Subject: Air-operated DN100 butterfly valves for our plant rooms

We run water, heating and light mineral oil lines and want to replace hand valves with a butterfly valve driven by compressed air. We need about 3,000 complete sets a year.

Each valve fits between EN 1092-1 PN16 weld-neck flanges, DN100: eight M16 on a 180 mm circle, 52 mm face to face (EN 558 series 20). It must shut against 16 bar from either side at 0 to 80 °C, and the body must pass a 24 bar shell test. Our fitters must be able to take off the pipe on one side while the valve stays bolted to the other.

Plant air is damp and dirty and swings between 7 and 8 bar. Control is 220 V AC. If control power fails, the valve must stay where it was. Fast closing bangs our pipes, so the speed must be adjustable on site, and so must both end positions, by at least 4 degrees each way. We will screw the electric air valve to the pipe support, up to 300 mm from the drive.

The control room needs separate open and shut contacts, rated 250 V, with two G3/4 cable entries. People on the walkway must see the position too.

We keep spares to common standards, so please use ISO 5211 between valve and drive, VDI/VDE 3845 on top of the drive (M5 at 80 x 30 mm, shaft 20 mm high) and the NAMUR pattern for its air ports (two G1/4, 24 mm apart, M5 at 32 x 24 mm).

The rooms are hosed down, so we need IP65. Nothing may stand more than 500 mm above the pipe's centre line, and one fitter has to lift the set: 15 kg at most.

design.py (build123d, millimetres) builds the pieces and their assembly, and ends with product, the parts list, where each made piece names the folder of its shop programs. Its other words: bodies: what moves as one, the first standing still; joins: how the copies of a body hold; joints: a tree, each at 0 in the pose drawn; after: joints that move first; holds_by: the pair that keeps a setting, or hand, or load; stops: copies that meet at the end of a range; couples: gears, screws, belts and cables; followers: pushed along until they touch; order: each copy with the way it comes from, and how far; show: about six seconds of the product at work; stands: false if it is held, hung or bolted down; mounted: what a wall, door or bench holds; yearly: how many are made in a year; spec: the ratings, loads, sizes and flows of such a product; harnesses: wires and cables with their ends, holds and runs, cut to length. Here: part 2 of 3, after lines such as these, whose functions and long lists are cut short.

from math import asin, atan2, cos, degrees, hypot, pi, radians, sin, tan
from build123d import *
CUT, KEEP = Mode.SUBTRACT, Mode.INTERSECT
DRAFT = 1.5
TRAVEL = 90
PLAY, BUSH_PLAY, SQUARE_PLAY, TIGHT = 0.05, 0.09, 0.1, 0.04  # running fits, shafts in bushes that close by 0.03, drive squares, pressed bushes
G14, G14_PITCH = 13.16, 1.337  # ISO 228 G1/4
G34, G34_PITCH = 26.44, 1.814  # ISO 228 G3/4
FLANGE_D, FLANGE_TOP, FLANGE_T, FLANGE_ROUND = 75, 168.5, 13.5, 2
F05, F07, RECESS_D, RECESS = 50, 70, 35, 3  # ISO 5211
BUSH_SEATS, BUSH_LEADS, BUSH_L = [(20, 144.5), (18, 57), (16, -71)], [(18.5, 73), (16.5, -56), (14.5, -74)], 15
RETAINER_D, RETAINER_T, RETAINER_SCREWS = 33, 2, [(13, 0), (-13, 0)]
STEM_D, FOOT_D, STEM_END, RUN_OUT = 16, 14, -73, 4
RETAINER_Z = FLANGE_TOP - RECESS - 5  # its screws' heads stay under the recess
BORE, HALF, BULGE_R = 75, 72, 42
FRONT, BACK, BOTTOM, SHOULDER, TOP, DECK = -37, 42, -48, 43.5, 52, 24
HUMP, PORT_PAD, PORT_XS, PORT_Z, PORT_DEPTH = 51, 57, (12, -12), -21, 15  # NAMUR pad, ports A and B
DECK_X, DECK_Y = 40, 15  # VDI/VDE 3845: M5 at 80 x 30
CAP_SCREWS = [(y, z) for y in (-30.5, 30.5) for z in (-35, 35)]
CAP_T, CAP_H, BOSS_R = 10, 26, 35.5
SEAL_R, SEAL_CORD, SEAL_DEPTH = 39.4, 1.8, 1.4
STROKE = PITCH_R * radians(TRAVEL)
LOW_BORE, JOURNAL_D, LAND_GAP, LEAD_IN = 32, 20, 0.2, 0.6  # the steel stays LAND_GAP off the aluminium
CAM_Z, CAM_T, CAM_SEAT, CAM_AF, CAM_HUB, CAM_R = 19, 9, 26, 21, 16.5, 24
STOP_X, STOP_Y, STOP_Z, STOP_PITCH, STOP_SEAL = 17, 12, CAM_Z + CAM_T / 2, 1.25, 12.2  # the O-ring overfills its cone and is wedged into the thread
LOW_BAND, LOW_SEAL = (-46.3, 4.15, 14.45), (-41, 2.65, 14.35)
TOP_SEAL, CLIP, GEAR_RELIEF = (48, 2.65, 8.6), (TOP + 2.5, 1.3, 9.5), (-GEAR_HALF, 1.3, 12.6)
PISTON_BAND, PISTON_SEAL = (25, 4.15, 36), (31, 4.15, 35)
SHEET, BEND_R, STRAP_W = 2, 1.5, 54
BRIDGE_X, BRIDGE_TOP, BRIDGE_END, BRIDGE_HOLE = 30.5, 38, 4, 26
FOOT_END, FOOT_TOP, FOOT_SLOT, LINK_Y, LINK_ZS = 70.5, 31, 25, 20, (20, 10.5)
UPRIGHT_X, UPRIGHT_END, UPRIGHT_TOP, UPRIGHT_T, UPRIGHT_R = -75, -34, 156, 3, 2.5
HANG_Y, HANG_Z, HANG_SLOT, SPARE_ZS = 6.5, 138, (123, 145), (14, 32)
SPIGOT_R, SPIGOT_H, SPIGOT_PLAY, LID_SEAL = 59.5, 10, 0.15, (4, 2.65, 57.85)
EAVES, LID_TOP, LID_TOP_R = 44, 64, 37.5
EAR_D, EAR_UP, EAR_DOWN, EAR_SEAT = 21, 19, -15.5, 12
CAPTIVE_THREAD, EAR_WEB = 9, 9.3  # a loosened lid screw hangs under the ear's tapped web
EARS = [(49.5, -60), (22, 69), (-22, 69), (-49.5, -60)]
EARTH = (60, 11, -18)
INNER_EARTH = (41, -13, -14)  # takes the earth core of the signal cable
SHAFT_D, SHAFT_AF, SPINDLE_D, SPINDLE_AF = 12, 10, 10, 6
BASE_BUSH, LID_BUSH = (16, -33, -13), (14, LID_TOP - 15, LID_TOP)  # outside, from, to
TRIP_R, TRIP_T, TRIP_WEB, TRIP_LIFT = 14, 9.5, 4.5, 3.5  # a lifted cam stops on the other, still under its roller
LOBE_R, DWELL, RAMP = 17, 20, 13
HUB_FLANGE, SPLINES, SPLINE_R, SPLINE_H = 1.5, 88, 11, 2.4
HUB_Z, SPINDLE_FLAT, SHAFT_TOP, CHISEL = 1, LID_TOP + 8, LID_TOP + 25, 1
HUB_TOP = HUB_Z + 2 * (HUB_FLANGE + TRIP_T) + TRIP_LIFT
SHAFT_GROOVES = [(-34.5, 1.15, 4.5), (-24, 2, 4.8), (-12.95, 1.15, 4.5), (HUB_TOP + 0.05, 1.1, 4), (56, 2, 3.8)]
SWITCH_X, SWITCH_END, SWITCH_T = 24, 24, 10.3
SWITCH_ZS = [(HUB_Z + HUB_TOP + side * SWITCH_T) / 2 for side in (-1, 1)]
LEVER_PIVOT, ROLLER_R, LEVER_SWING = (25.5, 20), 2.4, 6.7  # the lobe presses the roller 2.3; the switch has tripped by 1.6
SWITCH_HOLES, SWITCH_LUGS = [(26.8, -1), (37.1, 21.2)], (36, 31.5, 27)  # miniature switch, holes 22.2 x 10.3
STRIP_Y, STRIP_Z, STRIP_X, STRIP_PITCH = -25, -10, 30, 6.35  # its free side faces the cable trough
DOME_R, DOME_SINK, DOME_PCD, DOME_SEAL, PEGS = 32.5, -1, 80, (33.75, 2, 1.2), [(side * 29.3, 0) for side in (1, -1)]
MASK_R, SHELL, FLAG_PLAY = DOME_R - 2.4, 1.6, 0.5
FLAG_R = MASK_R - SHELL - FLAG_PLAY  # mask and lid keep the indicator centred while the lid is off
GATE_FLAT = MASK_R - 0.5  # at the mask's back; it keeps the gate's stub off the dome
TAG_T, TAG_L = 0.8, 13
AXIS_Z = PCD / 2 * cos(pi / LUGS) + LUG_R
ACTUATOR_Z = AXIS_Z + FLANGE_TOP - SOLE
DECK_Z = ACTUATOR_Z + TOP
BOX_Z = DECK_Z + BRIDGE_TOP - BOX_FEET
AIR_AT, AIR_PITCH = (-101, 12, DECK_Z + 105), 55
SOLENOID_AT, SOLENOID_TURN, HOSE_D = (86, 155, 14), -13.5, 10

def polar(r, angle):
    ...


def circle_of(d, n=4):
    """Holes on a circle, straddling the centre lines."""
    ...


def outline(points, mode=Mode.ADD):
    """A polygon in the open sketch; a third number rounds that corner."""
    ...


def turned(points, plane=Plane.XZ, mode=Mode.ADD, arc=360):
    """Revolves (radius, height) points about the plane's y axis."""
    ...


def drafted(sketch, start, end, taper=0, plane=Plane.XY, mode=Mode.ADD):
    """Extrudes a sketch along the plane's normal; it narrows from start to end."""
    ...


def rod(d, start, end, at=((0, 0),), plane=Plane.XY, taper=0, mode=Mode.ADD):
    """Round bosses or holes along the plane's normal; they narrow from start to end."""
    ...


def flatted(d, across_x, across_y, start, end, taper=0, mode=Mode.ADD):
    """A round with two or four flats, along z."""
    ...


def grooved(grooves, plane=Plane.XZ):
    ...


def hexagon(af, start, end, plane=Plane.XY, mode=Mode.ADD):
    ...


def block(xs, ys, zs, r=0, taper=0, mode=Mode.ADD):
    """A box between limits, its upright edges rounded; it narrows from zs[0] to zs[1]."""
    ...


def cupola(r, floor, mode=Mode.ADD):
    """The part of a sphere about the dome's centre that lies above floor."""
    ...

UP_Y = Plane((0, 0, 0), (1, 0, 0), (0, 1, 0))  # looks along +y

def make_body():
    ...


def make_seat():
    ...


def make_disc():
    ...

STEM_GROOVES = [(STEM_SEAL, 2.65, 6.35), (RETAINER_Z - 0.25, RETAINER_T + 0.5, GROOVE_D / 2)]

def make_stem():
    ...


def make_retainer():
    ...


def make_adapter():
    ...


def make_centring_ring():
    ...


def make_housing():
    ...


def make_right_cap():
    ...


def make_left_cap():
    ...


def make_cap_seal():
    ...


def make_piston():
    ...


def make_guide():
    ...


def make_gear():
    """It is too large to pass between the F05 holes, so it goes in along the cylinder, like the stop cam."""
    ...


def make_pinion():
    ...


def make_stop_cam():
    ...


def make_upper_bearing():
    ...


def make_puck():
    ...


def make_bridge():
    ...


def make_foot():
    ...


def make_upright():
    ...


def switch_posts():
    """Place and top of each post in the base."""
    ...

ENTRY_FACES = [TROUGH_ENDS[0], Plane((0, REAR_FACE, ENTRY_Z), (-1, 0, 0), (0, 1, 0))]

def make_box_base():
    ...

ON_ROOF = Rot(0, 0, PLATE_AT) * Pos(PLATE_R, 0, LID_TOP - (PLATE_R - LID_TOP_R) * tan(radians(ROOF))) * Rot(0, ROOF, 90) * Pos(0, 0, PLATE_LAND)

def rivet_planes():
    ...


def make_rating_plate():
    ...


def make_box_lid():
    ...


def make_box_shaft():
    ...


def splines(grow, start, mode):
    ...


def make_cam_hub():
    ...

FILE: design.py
def make_switch_cam():
    with BuildPart() as cam:
        with BuildSketch() as edge:
            with BuildLine():
                lobe = CenterArc((0, 0), LOBE_R, 0, DWELL)
                heel = CenterArc((0, 0), TRIP_R, DWELL + RAMP, 360 - DWELL - 2 * RAMP)
                Line(lobe @ 1, heel @ 0)
                Line(heel @ 1, lobe @ 0)
            make_face()
            fillet(edge.vertices(), 0.6)
        drafted(edge.sketch, 0, TRIP_T, 0.6)
        splines(0.1, 0, CUT)
        rod(2 * TRIP_R - 4, TRIP_T, TRIP_WEB, taper=1, mode=CUT)
        rod(SHAFT_D + 0.4, 0, TRIP_T, mode=CUT)
    return cam.part


def make_dome():
    with BuildPart() as dome:
        cupola(DOME_R, 0)
        rod(2 * LID_TOP_R - 2, 0, 3.5, taper=DRAFT)
        rod(14, 0, 7, circle_of(DOME_PCD), taper=2)
        rod(9.5, 7, 3, circle_of(DOME_PCD), taper=2, mode=CUT)
        rod(4.5, 0, 3, circle_of(DOME_PCD), mode=CUT)
        cupola(DOME_R - 2.2, 0, CUT)
    return dome.part


def sectors(angles, spread, floor):
    """Opens two sectors of a cupola above floor."""
    for a in angles:
        with BuildSketch(Plane.XY.offset(DOME_R)) as wedge:
            outline([polar(r, a + s * spread / 2) for r, s in ((10, -1), (60, -1), (60, 1), (10, 1))])
        extrude(wedge.sketch, floor - DOME_R, taper=1, mode=CUT)


def make_mask():
    with BuildPart() as mask:
        cupola(MASK_R, 0)
        cupola(MASK_R - SHELL, 0, CUT)
        sectors((0, 180), 92, 4)
        split(bisect_by=Plane((0, GATE_FLAT, 0), z_dir=(0, *polar(1, DRAFT))), keep=Keep.BOTTOM)
        rod(1.4, -2, 0, PEGS)
    return mask.part


def make_indicator():
    """A full shell: two quarters show when shut, and the two that are printed yellow when open."""
    r, mouth, floor = SPINDLE_D / 2 + 0.1, SPINDLE_FLAT + 1 - LID_TOP, SHAFT_TOP - LID_TOP
    with BuildPart() as socket:  # its flats begin as gables, on which the spindle turns it into line; skewed, to catch a quarter turn too
        with BuildSketch(Plane.YZ.rotated((0, 0, 20))):
            outline([(-7, mouth), (7, mouth), (7, mouth + 11), (0, mouth + 1, 0.3), (-7, mouth + 11)])
        extrude(amount=7, both=True)
        flatted(14, SPINDLE_AF + 0.4, None, mouth, floor, 0.6)
        turned([(0, mouth), (r + 0.9, mouth), (r + 0.15, mouth + 1.2), (r, floor), (0, floor)], mode=KEEP)
    with BuildPart() as indicator:
        cupola(FLAG_R, FLAG_PLAY)
        cupola(FLAG_R - SHELL, FLAG_PLAY, CUT)
        rod(13.8, floor + 0.7, mouth, taper=1)
        add(socket.part, mode=CUT)
    return indicator.part


def make_earth_tag():
    with BuildPart() as tag:
        with BuildSketch():
            a = 90 + degrees(asin(2 / TAG_L))
            (x, y), (u, v) = polar(5.5, a), polar(3.5, a)
            with BuildLine():
                ThreePointArc((x, -y), (5.5, 0), (x, y))
                Line((x, y), (u - TAG_L, v))
                ThreePointArc((u - TAG_L, v), (-TAG_L - 3.5, 0), (u - TAG_L, -v))
                Line((u - TAG_L, -v), (x, -y))
            make_face()
            Circle(2.25, mode=CUT)
        extrude(amount=TAG_T)
    return tag.part


# ---------------------------------------------------------------- standard parts

def make_ring(bore, outside, high, gap=0):
    """Washers and bushes; with a gap, split guide rings; also the spring, spring washers and clips."""
    with BuildPart() as ring:
        rod(outside, 0, high)
        rod(bore, 0, high, mode=CUT)
        if gap:
            block((0, outside), (-gap / 2, gap / 2), (0, high), mode=CUT)
    return ring.part


def make_o_ring(bore, cord):
    with BuildPart() as ring:
        Torus((bore + cord) / 2, cord / 2)
    return ring.part


def shank(d, length):
    turned([(0, 0), (d / 2, 0), (d / 2, 0.5 - length), (d / 2 - 0.5, -length), (0, -length)])


def hex_head(d, high):
    af = {5: 8, 6: 10, 8: 13}[d]
    hexagon(af, 0, high)
    turned([(0, 0), (af / 2, 0), (0.6 * af, 0.6), (0.6 * af, high - 0.6), (af / 2, high), (0, high)], mode=KEEP)


def make_socket_screw(length, head=6, captive=False):
    with BuildPart() as screw:
        turned([(0, 0), (5, 0), (5, head, 0.6), (0, head)])
        hexagon(5, head - 3, head, mode=CUT)
        shank(6, length)
        if captive:
            grooved([(CAPTIVE_THREAD - length, length - CAPTIVE_THREAD, 2.25)])
    return screw.part


def cross_recess(d, high):
    for xs, ys in (((-d / 2, d / 2), (-d / 10, d / 10)), ((-d / 10, d / 10), (-d / 2, d / 2))):
        block(xs, ys, (high / 2, high), mode=CUT)


def make_hex_bolt(d, length):
    high = {5: 3.5, 6: 4}[d]
    with BuildPart() as bolt:
        hex_head(d, high)
        if d == 5:
            cross_recess(d, high)
        shank(d, length)
    return bolt.part


def make_pan_screw(d, length):
    r, high = {3: (2.8, 2.4), 4: (4, 3.1)}[d]
    with BuildPart() as screw:
        turned([(0, 0), (r, 0), (r, high, high / 2), (0, high)])
        cross_recess(d, high)
        shank(d, length)
    return screw.part


def make_stop_screw():
    with BuildPart() as screw:
        shank(8, 45)
        hexagon(4, -5, 0, mode=CUT)
    return screw.part


def make_nut(d):
    high = {5: 4.7, 6: 5.2, 8: 6.8}[d]
    with BuildPart() as nut:
        hex_head(d, high)
        rod(d, 0, high, mode=CUT)
    return nut.part


def make_rivet():
    with BuildPart() as rivet:
        turned([(0, -3), (1.29, -3), (1.29, 0), (2.3, 0), (2.3, 1.6, 1.4), (0, 1.6)])
    return rivet.part


def make_entry_plug():
    with BuildPart() as plug:
        turned([(0, -12), (G34 / 2, -12), (G34 / 2, 1.2), (15.3, 1.2), (15.3, 0), (16.5, 0), (16.5, 3, 1), (12, 3), (12, 1.2), (10.5, 1.2), (10.5, -10), (0, -10)])
    return plug.part


def make_switch():
    with BuildPart() as switch:
        block((SWITCH_X, SWITCH_X + 15.9), (SWITCH_END - 27.8, SWITCH_END), (-SWITCH_T / 2, SWITCH_T / 2), 2)
        rod(3.1, -SWITCH_T, SWITCH_T, SWITCH_HOLES, mode=CUT)
        block((SWITCH_X, SWITCH_X + 3), (4, SWITCH_END - 2), (-2.5, 2.5), mode=CUT)
        rod(1.7, -4, 4, [LEVER_PIVOT], mode=CUT)
        for x in SWITCH_LUGS:
            block((x - 0.25, x + 0.25), (SWITCH_END - 0.5, SWITCH_END + 3), (-1.4, 1.4))
    return switch.part


def make_switch_lever():
    x, y = LOBE_R + ROLLER_R - LEVER_PIVOT[0], -LEVER_PIVOT[1]
    with BuildPart() as lever:
        with BuildSketch():
            outline([(0.3, 0), (-0.3, 0), (x + 2.9, y + 2), (x, y + 1), (x, y - 1), (x + 3, y - 2)])
            with Locations((x, y)):
                Circle(ROLLER_R)
        extrude(amount=2.4, both=True)
        rod(1.6, -3.9, 3.9)
    return lever.part


def make_terminal_strip():
    ways = [(k - 3.5) * STRIP_PITCH for k in range(8)]
    with BuildPart() as strip:
        block((-STRIP_X - 4, STRIP_X + 4), (-6, 6), (0, 4), 2)
        block((-26, 26), (-7, 7), (0, 14))
        rod(3.4, 0, 4, [(-STRIP_X, 0), (STRIP_X, 0)], mode=CUT)
        rod(4, 11, 14, [(x, y) for x in ways for y in (-3.5, 3.5)], mode=CUT)
        for side in (1, -1):
            rod(3.4, 7 * side, 2 * side, [(x, 6) for x in ways], Plane.XZ, mode=CUT)
    return strip.part


def make_fitting():
    with BuildPart() as fitting:
        rod(G14, -8, 0)
        hexagon(17, 0, 12)
        rod(16.5, 12, 20)
        hexagon(5, -8, 5, mode=CUT)
        turned([(6.3, 0), (8.2, 0), (8.2, 1.2), (6.3, 1.2)], mode=CUT)
        turned([(0, 5), (HOSE_D / 2 + 0.1, 5), (HOSE_D / 2 + 0.1, 14), (6.7, 14), (6.7, 17.5), (6.1, 17.5), (6.1, 20), (0, 20)], mode=CUT)
    return fitting.part


def make_release_ring():
    with BuildPart() as ring:
        turned([(HOSE_D / 2 + 0.1, 15.5), (5.9, 15.5), (6.6, 17.5), (6, 17.5), (6, 21), (9, 21), (9, 23, 0.8), (HOSE_D / 2 + 0.1, 23)])
    return ring.part


# ---------------------------------------------------------------- air unit, bought: origin on the regulator's axis at port height

BONNET, BOWL_NECK, G18 = 30, 36, 9.73


def make_air_heads():
    with BuildPart() as heads:
        block((-12.5, 12.5), (-AIR_PITCH - 21, 23), (-11, 11), 2)
        rod(42, -23, -10, [(0, 0), (0, -AIR_PITCH)])
        rod(32, -11, 11, [(0, -AIR_PITCH)])
        rod(26, 11, 20, [(0, -AIR_PITCH)])
        turned([(0, -11), (20, -11), (20, 23, 2), (BONNET / 2, 23), (BONNET / 2, 36), (13.5, 36), (13.5, 44), (14.8, 44), (14.3, 66, 2), (0, 67.5)])
        rod(3, 44, 70, circle_of(30.6, 12), mode=CUT)
        turned([(4, 66), (4.6, 66), (4.6, 68), (4, 68)], mode=CUT)  # the knob's key lock
        block((-0.6, 0.6), (-2.5, 2.5), (62, 68), mode=CUT)
        rod(18, 0, -30, plane=Plane.YZ)
        rod(G18, -30, -20, plane=Plane.YZ, mode=CUT)
        rod(BOWL_NECK, -23, -14, [(0, 0), (0, -AIR_PITCH)], mode=CUT)
        rod(16, 20, 13, [(0, -AIR_PITCH)], mode=CUT)
        rod(G14, -AIR_PITCH - 21, -AIR_PITCH - 8, plane=UP_Y, mode=CUT)
        rod(G14, 23, 10, plane=UP_Y, mode=CUT)
    return heads.part


def make_air_hanger():
    x, z = UPRIGHT_X - AIR_AT[0], DECK_Z + HANG_Z - AIR_AT[2]
    with BuildPart() as hanger:
        block((-19, x), (-19, 19), (23, 25), 1)
        rod(2 * 19 + 1, 23, 25, mode=KEEP)
        block((0, x), (-19, 19), (23, 25))
        block((x - 2, x), (-26, 11), (23, z + 8))
        rod(BONNET + 0.3, 23, 25, mode=CUT)
        rod(6.6, x - 2, x, [(-HANG_Y - AIR_AT[1], z)], Plane.YZ, mode=CUT)
    return hanger.part


def make_air_ring():
    with BuildPart() as ring:
        rod(39, 25, 33)
        rod(BONNET, 25, 33, mode=CUT)
        rod(3, 25, 33, circle_of(40.5, 12), mode=CUT)
    return ring.part


def make_air_bowl():
    with BuildPart() as bowl:
        turned([(0, -85), (4, -85), (4, -92), (8.5, -92, 1), (8.5, -87), (7.5, -87), (7.5, -81), (17.5, -81, 9), (18, -28), (19.5, -28), (19.5, -23),
                (BOWL_NECK / 2, -23), (BOWL_NECK / 2, -15), (15.5, -15), (15, -78, 7), (0, -78)])
        with Locations((0, 0, -33)), PolarLocations(18.2, 12):
            Box(2.4, 3.5, 12)
    return bowl.part


def make_air_gauge():
    with BuildPart() as gauge:
        turned([(0, -22), (G18 / 2, -22), (G18 / 2, -30), (6, -30), (6, -45), (21.5, -45, 4), (21.5, -60), (22, -60), (22, -66, 1), (20, -66), (20, -64), (0, -64)], Plane.YX)
    return gauge.part


def make_drip_dome():
    with BuildPart() as dome:
        turned([(6, 14), (8, 14), (8, 20), (9, 20), (9, 36, 4), (3, 36), (3, 30), (6, 30)])
        with Locations((0, 0, 27)), PolarLocations(9, 4, 30):
            Box(2, 2, 14)
    return dome.part


def make_stud(d, inside, outside):
    """The brass drain and the oil needle's body."""
    with BuildPart() as stud:
        rod(d, -inside, 0)
        rod(10, 0, outside)
        rod(4, outside, outside + 5)
    return stud.part


def make_drip_knob():
    with BuildPart() as knob:
        turned([(0, 46), (2, 46), (2, 41), (5, 41), (7, 43.5), (7, 53), (0, 53)])
        rod(1, 41, 53, circle_of(14.3, 20), mode=CUT)
    return knob.part


def make_shut_off():
    """Ball valve on the air unit's outlet, along z; when it is shut, a padlock goes through its ear and the lever."""
    with BuildPart() as valve:
        rod(G14, -8, 0)
        hexagon(17, 0, 8)
        rod(20, 8, 30)
        hexagon(19, 30, 42)
        with BuildSketch(UP_Y.offset(9)):
            with Locations((-9, -19)):
                SlotCenterToCenter(18, 12)
        extrude(amount=3)
        rod(10, 0, 13, [(0, -19)], UP_Y)
        rod(6, 13, 16, [(0, -19)], UP_Y)
        rod(7, 9, 12, [(-18, -19)], UP_Y, mode=CUT)
        rod(8, -8, 42, mode=CUT)
        rod(G14, 42, 30, mode=CUT)
        rod(3, -11, -5, [(0, -19)], UP_Y, mode=CUT)  # vent, closed by the ball while the valve is open
        turned([(6.3, 0), (8.2, 0), (8.2, 1.2), (6.3, 1.2)], mode=CUT)
    return valve.part


def make_shut_off_lever():
    with BuildPart() as lever:
        with BuildSketch(UP_Y.offset(13)):
            with Locations((0, -36.5)):
                SlotCenterToCenter(35, 12, rotation=90)
        extrude(amount=3)
        rod(6, 13, 16, [(0, -19)], UP_Y, mode=CUT)
        rod(7, 13, 16, [(0, -37)], UP_Y, mode=CUT)
    return lever.part


# ---------------------------------------------------------------- solenoid valve, bought: origin in the middle of its body

SPOOL_HALF, SPOOL_SIDE, SPOOL_TOP, PILOT_END, COIL_X, COIL_Y, PLUG_Y = 35, 24.5, 14, 60, (62.5, 96), -7, -48
OUTLETS, EXHAUSTS, PILOT_SCREWS, PLUG_X = (11, -11), (-24, 24), [(18, 9), (18, -9)], 82.5


def make_solenoid_body():
    with BuildPart() as body:
        Box(2 * SPOOL_HALF, 2 * SPOOL_SIDE, 2 * SPOOL_TOP)
        rod(G14, SPOOL_SIDE, SPOOL_SIDE - 13, [(x, 0) for x in (0, *EXHAUSTS)], Plane.XZ, mode=CUT)
        rod(G14, SPOOL_SIDE, SPOOL_SIDE - 13, [(x, 0) for x in OUTLETS], UP_Y, mode=CUT)
        rod(4.5, -SPOOL_TOP, SPOOL_TOP, [(-13, -16), (13, -16)], mode=CUT)
        rod(4, -SPOOL_SIDE, SPOOL_SIDE, [(26, 10.8), (-26, -10.8)], Plane.XZ, mode=CUT)
        for side in (1, -1):
            rod(3, side * SPOOL_HALF, side * (SPOOL_HALF - 9), PILOT_SCREWS, Plane.YZ, mode=CUT)
    return body.part


def make_pilot(start, end, tube=False):
    with BuildPart() as pilot:
        with BuildSketch(Plane.YZ.offset(start)):
            RectangleRounded(2 * SPOOL_SIDE, 2 * SPOOL_TOP, 1)
        extrude(amount=end - start)
        rod(3.4, start, end, PILOT_SCREWS, Plane.YZ, mode=CUT)
        if tube:
            rod(8, end, COIL_X[1] + 8, [(COIL_Y, 0)], Plane.YZ)
    return pilot.part


def make_coil():
    end = Plane((COIL_X[1], COIL_Y, 0), (0, 1, 0), (1, 0, 0))
    with BuildPart() as coil:
        with BuildSketch(end):
            RectangleRounded(34, 25, 2)
        extrude(amount=COIL_X[0] - COIL_X[1])
        rod(8.2, *COIL_X, [(COIL_Y, 0)], Plane.YZ, mode=CUT)
        rod(3, 17 - COIL_Y, 9 - COIL_Y, [(PLUG_X, 0)], Plane.XZ, mode=CUT)
    return coil.part


def make_coil_nut():
    with BuildPart() as nut:
        rod(23, 0, 12)
        rod(6, 2, 12, circle_of(27, 8), mode=CUT)
        rod(8, 0, 10, mode=CUT)
    return nut.part


def make_coil_plug():
    with BuildPart() as plug:
        block((69, COIL_X[1]), (-61, COIL_Y - 17), (-12.5, 12.5), 2)
        rod(21, 53, 69, [(PLUG_Y, 0)], Plane.YZ)
        rod(16, 53, 62, [(PLUG_Y, 0)], Plane.YZ, mode=CUT)
        rod(9, 61, 53, [(PLUG_X, 0)], Plane.XZ, mode=CUT)
        rod(3.4, 61, 0, [(PLUG_X, 0)], Plane.XZ, mode=CUT)
    return plug.part


def make_plug_gland():
    end = Plane((53, PLUG_Y, 0), (0, 1, 0), (1, 0, 0))
    with BuildPart() as gland:
        rod(16, 0, 8, plane=end)
        rod(21, 0, -3, plane=end)
        hexagon(18, -3, -10, end)
        rod(9, -4, -10, plane=end, mode=CUT)
    return gland.part


def make_silencer():
    with BuildPart() as silencer:
        turned([(0, -8), (G14 / 2, -8), (G14 / 2, 0), (4.5, 0), (4.5, 18), (8, 18, 1), (8, 29, 2), (0, 29.5)])
        hexagon(15, 0, 7)
        rod(0.8, 18, 24, circle_of(16.2, 30), mode=CUT)
        with Locations(*[(0, 0, z) for z in (9, 12.5, 16)]):  # the throttle's locking spring
            Torus(5.2, 0.9)
    return silencer.part


# ---------------------------------------------------------------- places

VALVE, ACTUATOR, ON_DECK, BOX, ON_LID = (Pos(0, 0, z) for z in (AXIS_Z, ACTUATOR_Z, DECK_Z, BOX_Z, BOX_Z + LID_TOP))
AIR, SOLENOID = Pos(*AIR_AT), Pos(*SOLENOID_AT) * Rot(0, 0, SOLENOID_TURN)
OILER = AIR * Pos(0, -AIR_PITCH, 0)
SHUT_OFF = OILER * Pos(0, -21, 0) * Rot(90, 0, 0)
TO_X, TO_Y, FLIP = Plane.YZ.location, Rot(-90, 0, 0), Rot(180, 0, 0)
ENDS, HANDS = (Rot(0, 0, 0), Rot(0, 0, 180)), (Rot(0, 0, 0), Rot(0, 180, 0))
STOPS = [ACTUATOR * Pos(x, BACK, STOP_Z) * TO_Y for x in (-STOP_X, STOP_X)]
FLANGE_SEATS = [VALVE * Pos(x, y, FLANGE_TOP - FLANGE_T) * FLIP for x, y in circle_of(F05)]
BOX_SEATS = [ON_DECK * Pos(x, y, BRIDGE_TOP - SHEET) * FLIP for x, y in circle_of(F05)]
LINKS = [ON_DECK * end * Pos(BRIDGE_X + SHEET, y, LINK_ZS[0]) * TO_X for end in ENDS for y in (-LINK_Y, LINK_Y)]
DECK_SEATS = [ON_DECK * Pos(*p) for p in ((DECK_X, DECK_Y, SHEET), (-DECK_X, -DECK_Y, SHEET + UPRIGHT_T), (-DECK_X, DECK_Y, SHEET + UPRIGHT_T))]
HANG = ON_DECK * Pos(UPRIGHT_X, -HANG_Y, HANG_Z) * TO_X
EARTH_SEATS = [BOX * Pos(*EARTH) * TO_X * Pos(0, 0, TAG_T), BOX * Pos(*INNER_EARTH) * Pos(0, 0, 1.6)]
ENTRIES = [BOX * face.location for face in ENTRY_FACES]
SWITCHES = [BOX * Pos(0, 0, z) * hand for z, hand in zip(SWITCH_ZS, HANDS)]
FITTINGS = [ACTUATOR * Pos(x, PORT_PAD, PORT_Z) * TO_Y for x in PORT_XS] + [SOLENOID * Pos(x, SPOOL_SIDE, 0) * TO_Y for x in OUTLETS]
SPRING_Z, SPRING_L = HUB_Z + HUB_FLANGE + TRIP_WEB, 2 * (TRIP_T - TRIP_WEB) + TRIP_LIFT


def middle(groove):
    return Pos(0, 0, groove[0] + groove[1] / 2)


def seated_bush(k, bore):
    d, floor = BUSH_SEATS[k]
    return Pos(0, 0, floor) * make_ring(bore, d + TIGHT, BUSH_L)


if __name__ == "__main__":
    piston, guide, cap_seal, foot, hub, cam = make_piston(), make_guide(), make_cap_seal(), make_foot(), make_cam_hub(), make_switch_cam()
    long_screw, bracket_bolt, washer_5, spring_washer = make_socket_screw(25), make_hex_bolt(5, 12), make_ring(5.3, 10, 1), make_ring(6.1, 9.9, 1.6)
    assembly = Compound(children=[
        VALVE * TO_X * make_body(),  # Body-1
        VALVE * TO_X * make_seat(),  # Seat-1
        VALVE * make_disc(),  # Disc-1
        VALVE * make_stem(),  # Stem-1
        VALVE * seated_bush(0, STEM_D),  # Top bush-1
        VALVE * seated_bush(1, STEM_D),  # Stem bush-1
        VALVE * seated_bush(2, FOOT_D),  # Lower bush-1
        VALVE * middle(STEM_GROOVES[0]) * make_o_ring(12.5, 2),  # Stem O-ring-1
        VALVE * Pos(0, 0, RETAINER_Z) * Rot(0, 0, 90) * make_retainer(),  # Retainer-1
        *[VALVE * Pos(x, y, RETAINER_Z + RETAINER_T) * make_pan_screw(3, 8) for y, x in RETAINER_SCREWS],  # Retainer screw
        VALVE * Pos(0, 0, FLANGE_TOP) * make_adapter(),  # Adapter-1
        VALVE * Pos(0, 0, FLANGE_TOP - RECESS) * make_centring_ring(),  # Centring ring-1
        *[seat * spring_washer for seat in FLANGE_SEATS],  # Spring washer
        *[seat * Pos(0, 0, 1.6) * make_socket_screw(25, head=4) for seat in FLANGE_SEATS],  # Flange screw
        ACTUATOR * make_housing(),  # Housing-1
        ACTUATOR * TO_X * Pos(0, 0, HALF) * make_right_cap(),  # Right cap-1
        ACTUATOR * TO_X * Pos(0, 0, -HALF) * make_left_cap(),  # Left cap-1
        *[ACTUATOR * TO_X * Pos(0, 0, side * (HALF + SEAL_DEPTH / 2)) * cap_seal for side in (1, -1)],  # Cap seal
        *[ACTUATOR * end * TO_X * Pos(y, z, HALF + CAP_T) * long_screw for end in ENDS for y, z in CAP_SCREWS],  # Cap screw
        *[ACTUATOR * end * piston for end in ENDS],  # Piston
        *[ACTUATOR * end * guide for end in ENDS],  # Guide
        *[ACTUATOR * end * TO_X * middle(PISTON_SEAL) * make_o_ring(70, 3) for end in ENDS],  # Piston O-ring
        *[ACTUATOR * end * TO_X * Pos(0, 0, PISTON_BAND[0]) * make_ring(BORE - 3, BORE - PLAY, 4, 2) for end in ENDS],  # Slide ring
        ACTUATOR * make_pinion(),  # Pinion-1
        ACTUATOR * Rot(0, 0, 90) * make_gear(),  # Gear-1
        ACTUATOR * Pos(0, 0, LOW_BAND[0]) * make_ring(2 * LOW_BAND[2], LOW_BORE - 2 * PLAY, 4, 1),  # Lower bearing-1
        ACTUATOR * middle(LOW_SEAL) * make_o_ring(28.5, 2),  # Lower O-ring-1
        ACTUATOR * middle(TOP_SEAL) * make_o_ring(16.5, 2),  # Upper O-ring-1
        ACTUATOR * Pos(0, 0, CAM_Z) * make_stop_cam(),  # Stop cam-1
        ACTUATOR * Pos(0, 0, CAM_Z + CAM_T) * make_upper_bearing(),  # Upper bearing-1
        ON_DECK * make_ring(20.2, 30, 1.5),  # Thrust washer-1
        ON_DECK * Pos(0, 0, 1.5) * make_ring(20, 28, 1),  # Shim-1
        ACTUATOR * Pos(0, 0, CLIP[0]) * make_ring(19, 24.2, 1.2, 3),  # Circlip-1
        ACTUATOR * make_puck(),  # Puck-1
        *[stop * Pos(0, 0, STOP_Y + 45 - BACK) * make_stop_screw() for stop in STOPS],  # Stop screw
        *[stop * Pos(0, 0, -0.7) * make_o_ring(7, 2) for stop in STOPS],  # Stop O-ring
        *[stop * make_ring(8.4, 16, 1.6) for stop in STOPS],  # Stop washer
        *[stop * Pos(0, 0, 1.6) * make_nut(8) for stop in STOPS],  # Locknut
        ON_DECK * make_bridge(),  # Bridge-1
        *[ON_DECK * end * foot for end in ENDS],  # Bracket foot
        ON_DECK * make_upright(),  # Upright-1
        *[seat * washer_5 for seat in LINKS + DECK_SEATS],  # Bracket washer
        *[seat * Pos(0, 0, 1) * make_ring(5.1, 9.2, 1.2) for seat in LINKS + DECK_SEATS],  # Bracket spring washer
        *[seat * Pos(0, 0, 2.2) * bracket_bolt for seat in LINKS + DECK_SEATS[:1]],  # Bracket bolt
        *[seat * Pos(0, 0, 2.2) * make_hex_bolt(5, 16) for seat in DECK_SEATS[1:]],  # Upright bolt
        *[seat * Pos(0, 0, -2 * SHEET) * FLIP * make_nut(5) for seat in LINKS],  # Bracket nut
        *[seat * spring_washer for seat in BOX_SEATS],  # Box washer
        *[seat * Pos(0, 0, 1.6) * make_hex_bolt(6, 16) for seat in BOX_SEATS],  # Box bolt
        BOX * make_box_base(),  # Box base-1
        BOX * make_box_lid(),  # Box lid-1
        BOX * middle(LID_SEAL) * make_o_ring(115, 2),  # Lid O-ring-1
        *[BOX * Pos(x, y, EAR_SEAT) * make_socket_screw(25, captive=True) for x, y in EARS],  # Lid screw
        BOX * ON_ROOF * make_rating_plate(),  # Rating plate-1
        *[BOX * plane.location * make_rivet() for plane in rivet_planes()],  # Plate rivet
        BOX * Pos(0, 0, BASE_BUSH[1]) * make_ring(SHAFT_D, BASE_BUSH[0] + TIGHT, BASE_BUSH[2] - BASE_BUSH[1]),  # Base bush-1
        BOX * Pos(0, 0, LID_BUSH[1]) * make_ring(SPINDLE_D, LID_BUSH[0] + TIGHT, LID_BUSH[2] - LID_BUSH[1]),  # Lid bush-1
        BOX * make_box_shaft(),  # Box shaft-1
        BOX * middle(SHAFT_GROOVES[1]) * make_o_ring(9.5, 1.5),  # Shaft O-ring-1
        BOX * middle(SHAFT_GROOVES[4]) * make_o_ring(7.5, 1.5),  # Spindle O-ring-1
        *[BOX * Pos(0, 0, SHAFT_GROOVES[k][0]) * make_ring(9, 18.5, 1.1, 7.6) for k in (0, 2)],  # Shaft clip
        BOX * Pos(0, 0, SHAFT_GROOVES[3][0]) * make_ring(8, 16, 1, 6.8),  # Hub clip-1
        *[BOX * place * hub for place in (Pos(0, 0, HUB_Z), Pos(0, 0, HUB_TOP) * FLIP)],  # Cam hub
        *[BOX * place * cam for place in (Pos(0, 0, HUB_Z + HUB_FLANGE), Pos(0, 0, HUB_TOP - HUB_FLANGE) * Rot(0, 0, 180 - TRAVEL) * FLIP)],  # Switch cam
        BOX * Pos(0, 0, SPRING_Z) * make_ring(13.4, 15.4, SPRING_L),  # Cam spring-1
        *[place * make_switch() for place in SWITCHES],  # Microswitch
        *[place * Pos(*LEVER_PIVOT) * Rot(0, 0, turn) * make_switch_lever() for place, turn in zip(SWITCHES, (0, -LEVER_SWING))],  # Switch lever
        *[BOX * Pos(*at, top + SWITCH_T) * make_pan_screw(3, 16) for at, top in switch_posts()[:4]],  # Switch screw
        BOX * Pos(0, STRIP_Y, STRIP_Z) * make_terminal_strip(),  # Terminal strip-1
        *[BOX * Pos(*at, top + 4) * make_pan_screw(3, 10) for at, top in switch_posts()[4:]],  # Strip screw
        ON_LID * make_indicator(),  # Indicator-1
        ON_LID * make_mask(),  # Mask-1
        ON_LID * make_dome(),  # Dome-1
        ON_LID * Pos(0, 0, -DOME_SEAL[2] / 2) * make_o_ring(66, 1.5),  # Dome O-ring-1
        *[ON_LID * Pos(x, y, 3) * make_pan_screw(4, 10) for x, y in circle_of(DOME_PCD)],  # Dome screw
        *[entry * make_entry_plug() for entry in ENTRIES],  # Entry plug
        *[entry * Pos(0, 0, 0.6) * make_o_ring(27, 1.5) for entry in ENTRIES],  # Entry O-ring
        BOX * Pos(*EARTH) * TO_X * make_earth_tag(),  # Earth tag-1
        *[BOX * Pos(*INNER_EARTH) * Pos(0, 0, z) * make_ring(4.3, 9, 0.8) for z in (0, 0.8)],  # Earth clamp washer
        *[seat * make_ring(4.1, 7.6, 0.9) for seat in EARTH_SEATS],  # Earth washer
        *[seat * Pos(0, 0, 0.9) * make_pan_screw(4, 8) for seat in EARTH_SEATS],  # Earth screw
        AIR * make_air_heads(),  # Air unit-1
        AIR * make_air_hanger(),  # Air hanger-1
        AIR * make_air_ring(),  # Air ring nut-1
        AIR * make_air_gauge(),  # Air gauge-1
        *[place * make_air_bowl() for place in (AIR, OILER)],  # Air bowl
        AIR * Pos(0, 0, -92) * FLIP * make_stud(8, 6, 6),  # Air drain-1
        OILER * make_drip_dome(),  # Drip dome-1
        OILER * Pos(0, 0, 36) * make_stud(6, 7, 5),  # Drip needle-1
        OILER * make_drip_knob(),  # Drip knob-1
        SHUT_OFF * make_shut_off(),  # Shut-off valve-1
        SHUT_OFF * make_shut_off_lever(),  # Shut-off lever-1
        SHUT_OFF * Pos(0, 0, 0.6) * make_o_ring(13, 1.5),  # Shut-off O-ring-1
        HANG * Pos(0, 0, -2) * FLIP * spring_washer,  # Hanger spring washer-1
        HANG * Pos(0, 0, -3.6) * FLIP * make_hex_bolt(6, 25),  # Hanger bolt-1
        HANG * Pos(0, 0, UPRIGHT_T) * make_ring(6.4, 12, 1.6),  # Hanger washer-1
        HANG * Pos(0, 0, UPRIGHT_T + 1.6) * make_nut(6),  # Hanger nut-1
        SOLENOID * make_solenoid_body(),  # Solenoid valve-1
        *[SOLENOID * hand * make_pilot(SPOOL_HALF, PILOT_END) for hand in HANDS],  # Pilot
        *[SOLENOID * hand * make_pilot(PILOT_END, COIL_X[0], tube=True) for hand in HANDS],  # Pilot plate
        *[SOLENOID * hand * make_coil() for hand in HANDS],  # Coil
        *[SOLENOID * hand * Pos(COIL_X[1], COIL_Y, 0) * TO_X * make_coil_nut() for hand in HANDS],  # Coil nut
        *[SOLENOID * hand * Pos(COIL_X[0], y, z) * TO_X * make_pan_screw(3, 35) for hand in HANDS for y, z in PILOT_SCREWS],  # Pilot screw
        *[SOLENOID * hand * Pos(PLUG_X, -53, 0) * Rot(90, 0, 0) * make_pan_screw(3, 35) for hand in HANDS],  # Plug screw
        *[SOLENOID * hand * make_coil_plug() for hand in HANDS],  # Coil plug
        *[SOLENOID * hand * make_plug_gland() for hand in HANDS],  # Plug gland
        *[SOLENOID * Pos(x, -SPOOL_SIDE, 0) * Rot(90, 0, 0) * make_silencer() for x in EXHAUSTS],  # Silencer
        *[place * make_fitting() for place in FITTINGS],  # Fitting
        *[place * Pos(0, 0, 0.6) * make_o_ring(13, 1.5) for place in FITTINGS],  # Fitting O-ring
        *[place * make_release_ring() for place in FITTINGS],  # Release ring
    ])


def made(folder, material, finish):
    return {"folder": folder, "material": material, "finish": finish}


def bought(name, finish, material=None, **more):
    return {"bought": name, "finish": finish, **({"material": material} if material else {}), **more}


def thread(male, d, pitch, start, end):
    return {"male": male, "d": d, "pitch": pitch, "from": start, "to": end}


def copies(name, last, first=1):
    return [f"{name}-{k}" for k in range(first, last + 1)]


def put(names, way=None, travel=40, **more):
    return {"put": [names] if isinstance(names, str) else names, **({"from": way, "travel": travel} if way else {}), **more}


def point(place, *p):
    return list((place * Pos(*p)).position)


def way(place, *v):
    return list((place * Pos(*v)).position - place.position)


UP, DOWN, RIGHT, LEFT, REAR, NEAR = [0, 0, 1], [0, 0, -1], [1, 0, 0], [-1, 0, 0], [0, 1, 0], [0, -1, 0]
STEEL, NBR = "stainless steel", "rubber NBR"
AIR_UNIT = "filter-regulator-lubricator G1/4, 0.5 to 9 bar, with key lock in the knob, gauge and hanger"
SHUT_OFF_UNIT = "3/2 ball valve G1/4, venting, with lever for a padlock"
SOLENOID_UNIT = "5/2 double solenoid valve G1/4, 1.5 to 8 bar, 220 V AC 4.5 VA, with plugs"
SWITCH_UNIT, FITTING_UNIT = "changeover microswitch 250 V 16 A, short roller lever", "push-in fitting G1/4 for tube 10"
LINE_BAR, AIR_BAR, VALVE_NM = 16, 6, 72.8
HOSE_WAYS = [[(22, 170, 285), (65, 260, 220), (110, 290, 120), (120, 250, 35)], [(2, 190, 290), (45, 300, 220), (85, 325, 115), (98, 265, 30)]]
HOSE_LENGTHS, LUG_LEADS, STRIP_LEADS = (535, 595), (47, 45), (53, 55, 59)

# The supply hoses, to the air unit and from its shut-off to the solenoid valve, are laid on site.
hoses = [{"name": f"Air hose {port}",
          "ends": {end: {"on": f"Fitting-{n + 1}", "by": "fitting", "at": point(FITTINGS[n], 0, 0, 5), "out": way(FITTINGS[n], 0, 0, 1)}
                   for end, n in (("actuator", k), ("valve", k + 2))},
          "runs": [["actuator", HOSE_LENGTHS[k], *map(list, HOSE_WAYS[k]), "valve"]],
          "cables": [{"kind": "PU hose 10x6.5 blue", "d": HOSE_D, "from": "actuator", "to": "valve"}]} for k, port in enumerate("AB")]

# The cables to the terminal strip and the coil plugs are laid on site, and fused in the control cabinet.
signals = [{"name": f"{state} signal",
            "after": "Strip screw-2",
            "ends": {**{f"lug{n}": {"on": f"Microswitch-{k + 1}", "by": "solder", "at": point(SWITCHES[k], x, SWITCH_END + 3, 0), "out": REAR} for n, x in enumerate(SWITCH_LUGS)},
                     **{f"way{n}": {"on": "Terminal strip-1", "by": "screw", "at": point(BOX, side * (3.5 - n) * STRIP_PITCH, STRIP_Y + 7, STRIP_Z + 6), "out": REAR} for n in range(3)}},
            "holds": {"post": {"tie": "Box base-1", "at": point(BOX, side * (SWITCH_HOLES[1][0] - 6.5), SWITCH_HOLES[1][1] + 2, STRIP_Z + 2), "along": DOWN}},
            "runs": [*({"via": [f"lug{n}", LUG_LEADS[k], point(BOX, side * (x - 3), SWITCH_END + 15, SWITCH_ZS[k] - 6), "post"], "cover": "shrink"} for n, x in enumerate(SWITCH_LUGS)),
                     *(["post", length, point(BOX, side * (24 - 2 * n), 13, STRIP_Z - 5), f"way{n}"] for n, length in enumerate(STRIP_LEADS))],
            "wires": [[f"{state} {net}", f"lug{n}.1", f"way{n}.1", f"0.75 mm2 {colour}", 3] for n, (net, colour) in enumerate((("COM", "black"), ("NO", "red"), ("NC", "blue")))]}
           for k, (state, side) in enumerate((("Shut", 1), ("Open", -1)))]

product = {
    "name": "Pneumatically actuated lug butterfly valve DN100 PN16",
    "yearly": 3000,
    "pieces": {
        "Body": made("body", "ductile iron", "#2b46a8 paint"),
        "Seat": made("seat", NBR, "black rubber"),
        "Disc": made("disc", "ductile iron", "nickel"),
        "Stem": made("stem", "stainless steel 17-4PH", STEEL),  # 316 would yield at the square under 73 Nm
        "Retainer": made("retainer", "stainless steel 304", STEEL),
        "Adapter": made("adapter", "steel C45", "zinc steel"),
        "Centring ring": made("centring_ring", "aluminium 6061-T6", "aluminium"),
        "Housing": {**made("housing", "aluminium 6063-T6", "#a9a8a3 anodised aluminium"),
                    "threads": [thread(False, 8, STOP_PITCH, [x, BACK - 2, STOP_Z], [x, BACK - 12, STOP_Z]) for x in (-STOP_X, STOP_X)]},
        "Right cap": made("right_cap", "aluminium A380", "#d8282f paint"),
        "Left cap": made("left_cap", "aluminium A380", "#d8282f paint"),
        "Cap seal": made("cap_seal", NBR, "black rubber"),
        "Piston": made("piston", "aluminium A380", "aluminium"),
        "Guide": made("guide", "acetal (POM)", "white plastic"),
        "Pinion": made("pinion", "steel C45", "nickel"),
        "Gear": made("gear", "steel C45", "nickel"),
        "Stop cam": made("stop_cam", "steel C45", "blackened steel"),
        "Upper bearing": made("upper_bearing", "acetal (POM)", "white plastic"),
        "Puck": made("puck", "ABS", "black plastic"),
        "Bridge": made("bridge", "steel DC01", "black paint"),
        "Bracket foot": made("foot", "steel DC01", "black paint"),
        "Upright": made("upright", "structural steel S355", "black paint"),
        "Box base": made("box_base", "aluminium A380", "black paint"),
        "Box lid": made("box_lid", "aluminium A380", "black paint"),
        "Rating plate": made("rating_plate", "stainless steel 304", STEEL),
        "Box shaft": made("box_shaft", "stainless steel 303", STEEL),
        "Cam hub": made("cam_hub", "acetal (POM)", "white plastic"),
        "Switch cam": made("switch_cam", "ABS", "red plastic"),
        "Indicator": made("indicator", "ABS", "#e8281e plastic"),
        "Mask": made("mask", "ABS", "black plastic"),
        "Dome": made("dome", "PC", "clear"),
        "Earth tag": made("earth_tag", "stainless steel 304", STEEL),
        **{name: bought(f"bronze bush {size}", "bronze", "phosphor bronze") for name, size in (
            ("Top bush", "16x20x15"), ("Base bush", "12x16x20"), ("Lid bush", "10x14x15"))},
        **{name: bought(f"PTFE-lined wrapped bronze bush {size}", "bronze", "phosphor bronze") for name, size in (("Stem bush", "16x18x15"), ("Lower bush", "14x16x15"))},
        **{f"{name} O-ring": bought(f"ORING {size}", "black rubber", NBR) for name, size in (
            ("Stem", "12.5x2"), ("Piston", "70x3"), ("Lower", "28.5x2"), ("Upper", "16.5x2"), ("Stop", "7x2"),
            ("Lid", "115x2"), ("Shaft", "9.5x1.5"), ("Spindle", "7.5x1.5"), ("Dome", "66x1.5"), ("Fitting", "13x1.5"), ("Shut-off", "13x1.5"), ("Entry", "27x1.5"))},
        **{name: bought(f"split guide ring {size}", "white plastic", "acetal (POM)", flexible=True) for name, size in (
            ("Slide ring", "75x72x4"), ("Lower bearing", "32x29x4"))},
        **{name: bought(size, STEEL, "stainless steel 304") for name, size in (
            ("Retainer screw", "ISO7045 M3x8"), ("Spring washer", "DIN 7980 spring washer 6"),
            ("Cap screw", "ISO4762 M6x25"), ("Shim", "DIN 988 shim washer 20x28x1"), ("Stop screw", "ISO4026 M8x45"),
            ("Stop washer", "ISO7089 M8"), ("Locknut", "ISO4032 M8"), ("Bracket washer", "ISO7089 M5"),
            ("Bracket nut", "ISO4032 M5"), ("Box washer", "DIN 7980 spring washer 6"), ("Box bolt", "ISO4017 M6x16"), ("Earth clamp washer", "ISO7089 M4"),
            ("Plate rivet", "ISO 8746 grooved drive stud 2.5x3"), ("Shaft clip", "DIN6799 9"), ("Hub clip", "DIN6799 8"),
            ("Switch screw", "ISO7045 M3x16"), ("Strip screw", "ISO7045 M3x10"), ("Dome screw", "ISO7045 M4x10"),
            ("Earth washer", "DIN 127 spring washer 4"), ("Earth screw", "ISO7045 M4x8"), ("Hanger bolt", "ISO4017 M6x25"),
            ("Bracket spring washer", "DIN 127 spring washer 5"), ("Hanger spring washer", "DIN 7980 spring washer 6"),
            ("Pilot screw", "ISO7045 M3x35"), ("Plug screw", "ISO7045 M3x35"), ("Hanger washer", "ISO7089 M6"), ("Hanger nut", "ISO4032 M6"))},
        # Tightened to 9 kN each, the four hold 135 Nm by friction
        "Flange screw": bought("DIN 6912 low socket cap screw M6x25, class 010.9, zinc flake", "zinc steel", "bolt steel 23MnB4", threads=[thread(True, 6, 1, [0, 0, 0], [0, 0, -25])]),
        "Lid screw": bought("captive socket cap screw M6x25, waisted to 4.5", STEEL, "stainless steel 304", threads=[thread(True, 6, 1, [0, 0, CAPTIVE_THREAD - 25], [0, 0, -25])]),
        **{name: bought(f"cross-recessed hexagon bolt M5x{length}", STEEL, "stainless steel 304", threads=[thread(True, 5, 0.8, [0, 0, 0], [0, 0, -length])])
           for name, length in (("Bracket bolt", 12), ("Upright bolt", 16))},
        "Thrust washer": bought("acetal thrust washer 20x30x1.5", "white plastic", "acetal (POM)"),
        "Circlip": bought("DIN 471 circlip 20x1.2", STEEL, "spring steel"),
        "Cam spring": bought("compression spring, wire 1, outside 15.4, free length 22, 3 active coils", STEEL, "stainless steel 304"),
        "Microswitch": bought(SWITCH_UNIT, "dark grey plastic", grams=7),
        "Switch lever": bought(SWITCH_UNIT, STEEL, grams=1),
        "Terminal strip": bought("terminal strip, 8 ways, 250 V 16 A", "white plastic", grams=20),
        "Entry plug": bought("blanking plug G3/4", "#f0502d plastic", "PA6", threads=[thread(True, G34, G34_PITCH, [0, 0, 0], [0, 0, -12])]),
        "Air unit": bought(AIR_UNIT, "black paint", grams=230, threads=[
            thread(False, G14, G14_PITCH, [0, -AIR_PITCH - 21, 0], [0, -AIR_PITCH - 8, 0]), thread(False, G14, G14_PITCH, [0, 23, 0], [0, 10, 0]),
            thread(True, BONNET, 1.5, [0, 0, 23], [0, 0, 36]), thread(False, G18, 0.907, [-30, 0, 0], [-20, 0, 0]),
            thread(False, 16, 1, [0, -AIR_PITCH, 20], [0, -AIR_PITCH, 13]), *[thread(False, BOWL_NECK, 1.5, [0, y, -23], [0, y, -14]) for y in (0, -AIR_PITCH)]]),
        **{name: bought(AIR_UNIT, finish, material, threads=threads) for name, finish, material, *threads in (
            ("Air hanger", "black paint", "steel DC01"),
            ("Air ring nut", "#c8281e plastic", "acetal (POM)", thread(False, BONNET, 1.5, [0, 0, 25], [0, 0, 33])),
            ("Air gauge", "black paint", "ABS", thread(True, G18, 0.907, [-30, 0, 0], [-22, 0, 0])),
            ("Air bowl", "clear", "PC", thread(True, BOWL_NECK, 1.5, [0, 0, -23], [0, 0, -15]), thread(False, 8, 1, [0, 0, -92], [0, 0, -85])),
            ("Air drain", "brass", "brass C360", thread(True, 8, 1, [0, 0, 0], [0, 0, -6])),
            ("Drip dome", "clear", "PC", thread(True, 16, 1, [0, 0, 20], [0, 0, 14]), thread(False, 6, 0.75, [0, 0, 36], [0, 0, 30])),
            ("Drip needle", "brass", "brass C360", thread(True, 6, 0.75, [0, 0, 0], [0, 0, -7])),
            ("Drip knob", "black plastic", "ABS"))},
        "Solenoid valve": bought(SOLENOID_UNIT, "#dcdad2 paint", grams=190, threads=[
            *[thread(False, G14, G14_PITCH, [x, side * SPOOL_SIDE, 0], [x, side * (SPOOL_SIDE - 13), 0]) for side, xs in ((1, OUTLETS), (-1, (0, *EXHAUSTS))) for x in xs],
            *[thread(False, 3, 0.5, [side * SPOOL_HALF, y, z], [side * (SPOOL_HALF - 9), y, z]) for side in (1, -1) for y, z in PILOT_SCREWS]]),
        **{name: bought(SOLENOID_UNIT, finish, grams=grams, threads=threads) for name, finish, grams, *threads in (
            ("Pilot", "#303036 plastic", 35),
            ("Pilot plate", "zinc steel", 35, thread(True, 8, 0.75, [COIL_X[1] - 2, COIL_Y, 0], [COIL_X[1] + 8, COIL_Y, 0])),
            ("Coil", "#303036 plastic", 60, thread(False, 3, 0.5, [PLUG_X, COIL_Y - 17, 0], [PLUG_X, COIL_Y - 9, 0])),
            ("Coil nut", "#303036 plastic", 5, thread(False, 8, 0.75, [0, 0, 0], [0, 0, 10])),
            ("Coil plug", "clear", 15, thread(False, 16, 1.5, [53, PLUG_Y, 0], [62, PLUG_Y, 0])),
            ("Plug gland", "black plastic", 4, thread(True, 16, 1.5, [53, PLUG_Y, 0], [61, PLUG_Y, 0])))},
        "Shut-off valve": bought(SHUT_OFF_UNIT, "brass", "brass C360", threads=[
            thread(True, G14, G14_PITCH, [0, 0, 0], [0, 0, -8]), thread(False, G14, G14_PITCH, [0, 0, 42], [0, 0, 30])]),
        "Shut-off lever": bought(SHUT_OFF_UNIT, "#d8282f paint", "steel DC01"),
        "Silencer": bought("throttle silencer G1/4", "brass", grams=25, threads=[thread(True, G14, G14_PITCH, [0, 0, 0], [0, 0, -8])]),
        "Fitting": bought(FITTING_UNIT, "nickel", grams=20, threads=[thread(True, G14, G14_PITCH, [0, 0, 0], [0, 0, -8])]),
        "Release ring": bought(FITTING_UNIT, "black plastic", grams=1),
    },
    "bodies": {
        "frame": ["Body-1"],
        "drive": ["Disc-1", "Stem-1", "Stem O-ring-1", "Adapter-1", "Pinion-1", "Lower bearing-1", "Lower O-ring-1", "Upper O-ring-1",
                  "Gear-1", "Stop cam-1", "Shim-1", "Circlip-1", "Puck-1", "Box shaft-1", "Shaft O-ring-1", "Spindle O-ring-1",
                  *copies("Shaft clip", 2), "Hub clip-1", *copies("Cam hub", 2), *copies("Switch cam", 2), "Cam spring-1", "Indicator-1"],
        **{f"piston {k}": [f"{name}-{k}" for name in ("Piston", "Guide", "Piston O-ring", "Slide ring")] for k in (1, 2)},
        **{f"stop {k}": [f"Stop screw-{k}"] for k in (1, 2)},
        **{f"locknut {k}": [f"Locknut-{k}"] for k in (1, 2)},
        **{f"lever {k}": [f"Switch lever-{k}"] for k in (1, 2)},
    },
    "joins": [
        *[[bush, "Body-1", "press"] for bush in ("Lower bush-1", "Stem bush-1", "Top bush-1")],
        ["Base bush-1", "Box base-1", "press"], ["Lid bush-1", "Box lid-1", "press"],
        *[[rivet, "Box lid-1", "press"] for rivet in copies("Plate rivet", 2)],
        ["Circlip-1", "Pinion-1", "snap"],  # opened with pliers, it springs into its groove
        ["Shut-off lever-1", "Shut-off valve-1", "press"],
        ["Drip knob-1", "Drip needle-1", "press"], *[[f"Release ring-{k}", f"Fitting-{k}", "snap"] for k in (1, 2, 3, 4)],
    ],
    "joints": [
        {"name": "valve", "type": "hinge", "on": "frame", "moves": "drive", "at": [0, 0, ACTUATOR_Z], "axis": UP, "range": [0, TRAVEL]},  # as set; -5 to 95 with both stops backed off
        *[{"name": f"stroke {k}", "type": "slide", "on": "frame", "moves": f"piston {k}", "at": [0, 0, ACTUATOR_Z], "axis": axis, "range": [0, STROKE]}
          for k, axis in ((1, RIGHT), (2, LEFT))],
        *[{"name": f"{end} stop", "type": "screw", "on": "frame", "moves": f"stop {k}", "at": point(STOPS[k - 1], 0, 0, 0), "axis": REAR, "pitch": STOP_PITCH,
           "range": [-360, 540],  # moves its end of the travel by 5 degrees each way
           "after": {"valve": TRAVEL / 2, f"{end} lock": 360}, "holds_by": [f"Stop screw-{k}", f"Locknut-{k}"]} for k, end in ((1, "shut"), (2, "open"))],
        *[{"name": f"{end} lock", "type": "screw", "on": f"stop {k}", "moves": f"locknut {k}", "at": point(STOPS[k - 1], 0, 0, 0), "axis": REAR, "pitch": STOP_PITCH,
           "range": [0, 360], "holds_by": [f"Locknut-{k}", f"Stop washer-{k}"]} for k, end in ((1, "shut"), (2, "open"))],
        {"name": "shut switch", "type": "hinge", "on": "frame", "moves": "lever 1", "at": point(SWITCHES[0], *LEVER_PIVOT), "axis": UP, "range": [-LEVER_SWING, 1]},
        {"name": "open switch", "type": "hinge", "on": "frame", "moves": "lever 2", "at": point(SWITCHES[1], *LEVER_PIVOT), "axis": DOWN, "range": [0, LEVER_SWING + 1]},
    ],
    "stops": [{"joint": "valve", "at": at, "between": ["Stop cam-1", f"Stop screw-{k}"]} for k, at in ((1, 0), (2, TRAVEL))],
    "couples": [{"follows": f"stroke {k}", "drive": "valve", "ratio": STROKE / TRAVEL, "between": [f"Piston-{k}", "Gear-1"]} for k in (1, 2)],
    "followers": [{"joint": joint, "between": [f"Switch lever-{k}", f"Switch cam-{k}"], "toward": -1} for k, joint in ((1, "shut switch"), (2, "open switch"))],
    "harnesses": hoses + signals,
    "order": [
        put("Body-1"), put("Lower bush-1", UP, 250), put("Stem bush-1", UP, 120), put("Top bush-1", UP),
        put("Seat-1", RIGHT, 60),  # it goes in folded
        put("Disc-1", RIGHT, 60),  # it goes in edge first and is then turned
        {"group": "stem", "steps": [put("Stem-1"), put("Stem O-ring-1", UP), put("Retainer-1", RIGHT)]},
        put("@stem", UP, 250), put(copies("Retainer screw", 2), UP), put("Adapter-1", UP), put("Centring ring-1", UP),
        {"group": "actuator", "steps": [
            put("Housing-1"),
            put("Upper bearing-1", path=[[0, 0, -20], [110, 0, 0]]), put("Stop cam-1", RIGHT, 110), put("Gear-1", RIGHT, 110),
            {"group": "pinion", "steps": [put("Pinion-1"), put("Lower O-ring-1", DOWN), put("Lower bearing-1", DOWN), put("Upper O-ring-1", UP)]},
            put("@pinion", DOWN, 130), put("Thrust washer-1", UP), put("Shim-1", UP), put("Circlip-1", UP),
            *[step for k, side in ((1, RIGHT), (2, LEFT)) for step in (
                {"group": f"piston {k}", "steps": [put(f"Piston-{k}"), put(f"Slide ring-{k}", side), put(f"Piston O-ring-{k}", side), put(f"Guide-{k}", [0, -side[0], 0])]},
                put(f"@piston {k}", side, 115))],  # both go in at once, and turn the pinion as they mesh
            put("Cap seal-1", RIGHT), put("Right cap-1", RIGHT), put(copies("Cap screw", 4), RIGHT),
            put("Cap seal-2", LEFT), put("Left cap-1", LEFT), put(copies("Cap screw", 8, 5), LEFT),
            *[put(copies(name, 2), REAR, 50) for name in ("Stop screw", "Stop O-ring", "Stop washer", "Locknut")],
            put(copies("Fitting O-ring", 2), REAR), *[put([f"Fitting-{k}", f"Release ring-{k}"], REAR) for k in (1, 2)], put("Puck-1", UP)]},
        put("@actuator", UP),
        *[put(f"{name}-{k + 1}", path=[[0, 0, -25], [6 * x, 6 * y, 0]]) for k, (x, y) in enumerate(circle_of(F05)) for name in ("Spring washer", "Flange screw")],
        put(copies("Bracket foot", 2), UP), put("Upright-1", UP), put(copies("Bracket washer", 7, 5), UP, 170), put(copies("Bracket spring washer", 7, 5), UP, 170),
        put(["Bracket bolt-5", *copies("Upright bolt", 2)], UP, 170),
        {"group": "box", "steps": [
            put("Box base-1"), put("Base bush-1", UP, 60),
            {"group": "shaft", "steps": [put("Box shaft-1"), put("Shaft O-ring-1", DOWN), put("Spindle O-ring-1", UP), put("Shaft clip-2", LEFT),
                                         *[put(name, UP, 100) for name in ("Cam hub-1", "Switch cam-1", "Cam spring-1", "Switch cam-2", "Cam hub-2")], put("Hub clip-1", LEFT)]},
            put("@shaft", UP, 80), put("Shaft clip-1", LEFT, 80),
            *[put([f"Microswitch-{k}", f"Switch lever-{k}"], path=[[2 * side, 0, 0], [0, 0, 110]]) for k, side in ((1, 1), (2, -1))],
            put(copies("Switch screw", 4), UP), put("Terminal strip-1", UP), put(copies("Strip screw", 2), UP),
            put("Bridge-1", DOWN), put(copies("Box washer", 4), DOWN), put(copies("Box bolt", 4), DOWN),
            *[put(f"Entry {name}-{k + 1}", list(face.z_dir)) for k, face in enumerate(ENTRY_FACES) for name in ("O-ring", "plug")],
            put("Earth tag-1", RIGHT), put("Earth washer-1", RIGHT), put("Earth screw-1", RIGHT),
            *[put(name, UP, 110) for name in (*copies("Earth clamp washer", 2), "Earth washer-2", "Earth screw-2")]]},
        put("@box", path=[[0, 0, 35], [0, -120, 0]]),
        *[put(f"Bracket {name}-{k + 1}", path=[way(seat, 0, 0, out), [0, 4 * seat.position.Y, 0]])
          for k, seat in enumerate(LINKS) for name, out in (("washer", 3), ("spring washer", 3), ("bolt", 13), ("nut", -7.5))],
        put("Lid O-ring-1", UP, 100),
        {"group": "lid", "steps": [put("Box lid-1"), put("Lid bush-1", UP), put("Rating plate-1", way(ON_ROOF, 0, 0, 1)),
                                   *[put(f"Plate rivet-{k + 1}", list(plane.z_dir), 10) for k, plane in enumerate(rivet_planes())]]},
        put("@lid", UP, 100), put(copies("Lid screw", 4), UP),
        *[put(name, UP) for name in ("Indicator-1", "Mask-1", "Dome O-ring-1", "Dome-1")], put(copies("Dome screw", 4), UP),
        {"group": "air unit", "steps": [
            put("Air hanger-1"), put("Hanger spring washer-1", LEFT, 70), put("Hanger bolt-1", LEFT, 70),
            put(["Air unit-1", "Air gauge-1", *copies("Air bowl", 2), "Air drain-1", "Drip dome-1", "Drip needle-1", "Drip knob-1"], DOWN, 60),
            put("Air ring nut-1", UP, 50),
            put("Shut-off O-ring-1", NEAR), put(["Shut-off valve-1", "Shut-off lever-1"], NEAR)]},
        put("@air unit", LEFT), put("Hanger washer-1", path=[[19, 0, 0], [0, 0, 50]]), put("Hanger nut-1", path=[[17.5, 0, 0], [0, 0, 50]]),
